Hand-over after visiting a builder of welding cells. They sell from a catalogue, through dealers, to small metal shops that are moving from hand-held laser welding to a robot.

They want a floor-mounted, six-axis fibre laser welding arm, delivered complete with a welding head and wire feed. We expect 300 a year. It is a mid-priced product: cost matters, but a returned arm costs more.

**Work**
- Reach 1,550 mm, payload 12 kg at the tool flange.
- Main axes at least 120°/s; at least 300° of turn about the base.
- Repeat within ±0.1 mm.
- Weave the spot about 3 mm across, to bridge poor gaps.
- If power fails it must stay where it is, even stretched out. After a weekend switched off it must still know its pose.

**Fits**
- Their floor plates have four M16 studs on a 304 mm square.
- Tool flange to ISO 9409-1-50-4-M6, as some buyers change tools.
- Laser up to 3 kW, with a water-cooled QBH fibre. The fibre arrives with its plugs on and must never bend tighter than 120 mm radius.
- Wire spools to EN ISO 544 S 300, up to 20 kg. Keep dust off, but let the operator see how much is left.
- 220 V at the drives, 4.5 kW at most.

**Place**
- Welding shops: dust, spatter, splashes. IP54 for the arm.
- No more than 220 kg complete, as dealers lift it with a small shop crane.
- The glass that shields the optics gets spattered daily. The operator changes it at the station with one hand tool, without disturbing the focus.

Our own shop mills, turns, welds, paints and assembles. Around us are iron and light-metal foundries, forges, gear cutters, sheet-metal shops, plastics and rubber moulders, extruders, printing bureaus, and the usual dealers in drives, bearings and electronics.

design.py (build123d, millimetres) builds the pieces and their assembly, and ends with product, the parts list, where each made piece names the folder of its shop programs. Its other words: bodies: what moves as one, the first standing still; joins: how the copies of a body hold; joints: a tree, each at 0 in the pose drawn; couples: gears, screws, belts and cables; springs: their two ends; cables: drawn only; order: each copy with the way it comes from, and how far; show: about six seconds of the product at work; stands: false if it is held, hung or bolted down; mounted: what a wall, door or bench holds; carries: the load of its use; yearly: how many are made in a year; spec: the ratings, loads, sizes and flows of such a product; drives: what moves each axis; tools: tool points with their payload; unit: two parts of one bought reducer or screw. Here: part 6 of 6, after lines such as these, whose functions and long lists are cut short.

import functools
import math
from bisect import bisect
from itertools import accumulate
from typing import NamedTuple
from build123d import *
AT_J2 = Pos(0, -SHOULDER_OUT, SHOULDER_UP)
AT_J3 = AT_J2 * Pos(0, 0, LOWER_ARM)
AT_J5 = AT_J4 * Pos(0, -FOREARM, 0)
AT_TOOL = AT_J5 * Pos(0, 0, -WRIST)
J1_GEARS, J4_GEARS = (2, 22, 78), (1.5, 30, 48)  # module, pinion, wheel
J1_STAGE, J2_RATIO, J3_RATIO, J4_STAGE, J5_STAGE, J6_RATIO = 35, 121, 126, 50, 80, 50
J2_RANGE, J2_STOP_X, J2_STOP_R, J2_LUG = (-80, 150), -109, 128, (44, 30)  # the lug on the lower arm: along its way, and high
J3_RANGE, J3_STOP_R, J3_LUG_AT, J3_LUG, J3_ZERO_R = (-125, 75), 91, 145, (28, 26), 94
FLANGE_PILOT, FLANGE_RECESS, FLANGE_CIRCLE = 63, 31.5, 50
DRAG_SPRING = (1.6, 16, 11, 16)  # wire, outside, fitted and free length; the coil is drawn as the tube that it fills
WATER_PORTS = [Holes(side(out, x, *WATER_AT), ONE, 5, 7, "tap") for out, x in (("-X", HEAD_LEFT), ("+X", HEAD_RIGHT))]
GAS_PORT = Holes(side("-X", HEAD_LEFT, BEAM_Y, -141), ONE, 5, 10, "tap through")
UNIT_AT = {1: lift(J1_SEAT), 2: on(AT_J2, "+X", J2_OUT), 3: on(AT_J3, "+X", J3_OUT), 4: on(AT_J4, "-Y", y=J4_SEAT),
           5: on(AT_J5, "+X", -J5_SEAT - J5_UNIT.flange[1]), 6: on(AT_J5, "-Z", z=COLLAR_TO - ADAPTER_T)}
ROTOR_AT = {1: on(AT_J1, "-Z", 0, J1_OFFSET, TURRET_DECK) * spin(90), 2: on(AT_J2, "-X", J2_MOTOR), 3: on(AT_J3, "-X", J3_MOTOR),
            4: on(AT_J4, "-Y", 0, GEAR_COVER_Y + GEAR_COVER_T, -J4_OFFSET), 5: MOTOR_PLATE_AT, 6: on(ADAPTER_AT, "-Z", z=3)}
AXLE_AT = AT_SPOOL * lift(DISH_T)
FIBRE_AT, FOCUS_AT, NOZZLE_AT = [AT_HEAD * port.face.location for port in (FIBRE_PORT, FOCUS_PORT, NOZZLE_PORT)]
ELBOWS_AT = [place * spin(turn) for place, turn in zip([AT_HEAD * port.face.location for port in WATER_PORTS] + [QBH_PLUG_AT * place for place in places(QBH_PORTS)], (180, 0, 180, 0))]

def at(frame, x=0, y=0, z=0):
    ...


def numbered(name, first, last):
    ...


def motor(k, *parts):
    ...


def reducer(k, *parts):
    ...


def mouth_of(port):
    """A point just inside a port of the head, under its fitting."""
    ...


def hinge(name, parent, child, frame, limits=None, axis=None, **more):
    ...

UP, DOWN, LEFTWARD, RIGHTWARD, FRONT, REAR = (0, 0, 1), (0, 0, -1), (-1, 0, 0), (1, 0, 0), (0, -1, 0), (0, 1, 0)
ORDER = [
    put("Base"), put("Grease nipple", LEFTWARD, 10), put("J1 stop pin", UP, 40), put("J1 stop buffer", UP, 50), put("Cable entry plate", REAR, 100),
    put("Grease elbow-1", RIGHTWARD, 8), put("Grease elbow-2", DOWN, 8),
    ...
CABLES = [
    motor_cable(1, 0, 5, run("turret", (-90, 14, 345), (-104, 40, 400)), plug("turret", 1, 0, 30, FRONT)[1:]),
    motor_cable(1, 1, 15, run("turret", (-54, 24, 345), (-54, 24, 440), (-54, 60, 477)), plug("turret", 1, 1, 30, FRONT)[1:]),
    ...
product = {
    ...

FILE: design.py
    "joints": [
        hinge("J1", "base", "turret", UNIT_AT[1], (-165, 165)),
        hinge("J2", "turret", "lower arm", AT_J2, J2_RANGE, RIGHTWARD),
        hinge("J3", "lower arm", "elbow", AT_J3, J3_RANGE, RIGHTWARD),  # past 70 the controller keeps the nozzle clear of base and turret
        hinge("J4", "elbow", "forearm", UNIT_AT[4], (-135, 135)),
        hinge("J5", "forearm", "wrist", AT_J5, (-205, 50), RIGHTWARD),  # 115 up and 140 down from straight
        # These are the arm's own ranges. With this head on, the controller keeps the fibre's boot off the fork and its loop open:
        # J6 turns from -105 to 150, from -80 to 75 at J5 50, and holds the boot to one side past J5 -105
        hinge("J6", "wrist", "tool", UNIT_AT[6], (-220, 220)),
        hinge("J1 input", "turret", "J1 input", UNIT_AT[1]),
        hinge("J1 rotor", "turret", "J1 rotor", ROTOR_AT[1], axis=UP),
        hinge("J2 rotor", "turret", "J2 rotor", ROTOR_AT[2], axis=RIGHTWARD),
        hinge("J3 rotor", "elbow", "J3 rotor", ROTOR_AT[3], axis=RIGHTWARD),
        hinge("J4 input", "elbow", "J4 input", UNIT_AT[4]),
        hinge("J4 rotor", "elbow", "J4 rotor", ROTOR_AT[4]),
        hinge("J5 input", "forearm", "J5 input", UNIT_AT[5]),
        hinge("J5 rotor", "forearm", "J5 rotor", ROTOR_AT[5], axis=RIGHTWARD),
        hinge("J6 rotor", "wrist", "J6 rotor", ROTOR_AT[6]),
        hinge("spool", "turret", "spool", AXLE_AT, holds_by=["Drag washer-1", "Spool hub-1"]),
    ],
    "couples": [
        {"follows": "J1 input", "drive": "J1", "ratio": -J1_STAGE, "between": reducer(1, "input", "carrier"), "unit": True},
        {"follows": "J1 rotor", "drive": "J1 input", "ratio": -J1_GEARS[2] / J1_GEARS[1], "between": ["J1 pinion-1", "J1 centre gear-1"]},
        {"follows": "J2 rotor", "drive": "J2", "ratio": J2_RATIO, "between": reducer(2, "input", "carrier"), "unit": True},
        {"follows": "J3 rotor", "drive": "J3", "ratio": -J3_RATIO, "between": reducer(3, "input", "carrier"), "unit": True},
        {"follows": "J4 input", "drive": "J4", "ratio": -J4_STAGE, "between": ["J4 wave generator-1", "J4 reducer output-1"], "unit": True},
        {"follows": "J4 rotor", "drive": "J4 input", "ratio": -J4_GEARS[2] / J4_GEARS[1], "between": ["J4 pinion-1", "J4 gear-1"]},
        {"follows": "J5 input", "drive": "J5", "ratio": -J5_STAGE, "between": ["J5 wave generator-1", "J5 reducer output-1"], "unit": True},
        {"follows": "J5 rotor", "drive": "J5 input", "between": ["Flanged pulley-1", "Plain pulley-1"], "belt": "Toothed belt-1"},
        {"follows": "J6 rotor", "drive": "J6", "ratio": -J6_RATIO, "between": ["J6 wave generator-1", "J6 reducer output-1"], "unit": True},
    ],
    "springs": [{"copy": "Drag spring-1", "from": ["turret", at(AXLE_AT, z=96)], "to": ["turret", at(AXLE_AT, z=96 + DRAG_SPRING[2])]}],
    "drives": [{"joint": f"J{k}", "by": motor(k, "stator", "rotor"), "rated": rated, "peak": peak, "speed": speed, "brake": True} for k, (rated, peak, speed) in enumerate(
        [(490, 1225, 145), (740, 1960, 133), (240, 610, 145), (38, 98, 217), (34, 74, 172), (12, 34, 500)], 1)],
    "tools": [{"on": "Tool flange-1", "at": at(AT_TOOL), "payload_kg": 12}],
    "carries": [{"on": ["Spool axle-1"], "newtons": 200}],  # a full 20 kg spool
    "cables": CABLES,
    "order": ORDER,
    "show": [
        {"move": {"J1": -35, "J2": 28, "J3": 8, "J4": 20, "J5": -48, "J6": 25}, "seconds": 1.5},
        {"light": True, "seconds": 0.3},
        {"move": {"J1": 35, "J2": 28, "J3": 8, "J4": -20, "J5": -48, "J6": -25, "spool": 180}, "seconds": 2.5, "steady": True},
        {"move": {"J1": 135, "J2": -20, "J3": -25, "J4": 90, "J5": -90, "J6": -90}, "seconds": 1.5},
        {"move": {"J1": -35, "J2": 0, "J3": 0, "J4": 0, "J5": 0, "J6": 0}, "seconds": 1.5},
    ],
    "stands": False,
    "mounted": ["Base-1", *numbered("Anchor stud", 1, 4)],
    "spec": {"grams": 179000, "watts": 4500, "volts": 220, "ip": 54,
             "mates": [["Tool flange-1", f"PCD {FLANGE_CIRCLE}"]],
             "flows": [{"of": "water", "bar": 4, "in": at(ELBOWS_AT[2], z=-6), "out": at(ELBOWS_AT[3], z=-6), "bore": 2.5},
                       {"of": "water", "bar": 4, "in": mouth_of(WATER_PORTS[1]), "out": mouth_of(WATER_PORTS[0]), "bore": 2.5},
                       {"of": "argon", "bar": 0.5, "in": mouth_of(GAS_PORT), "out": at(NOZZLE_AT, z=130), "bore": 2.5}]},
}
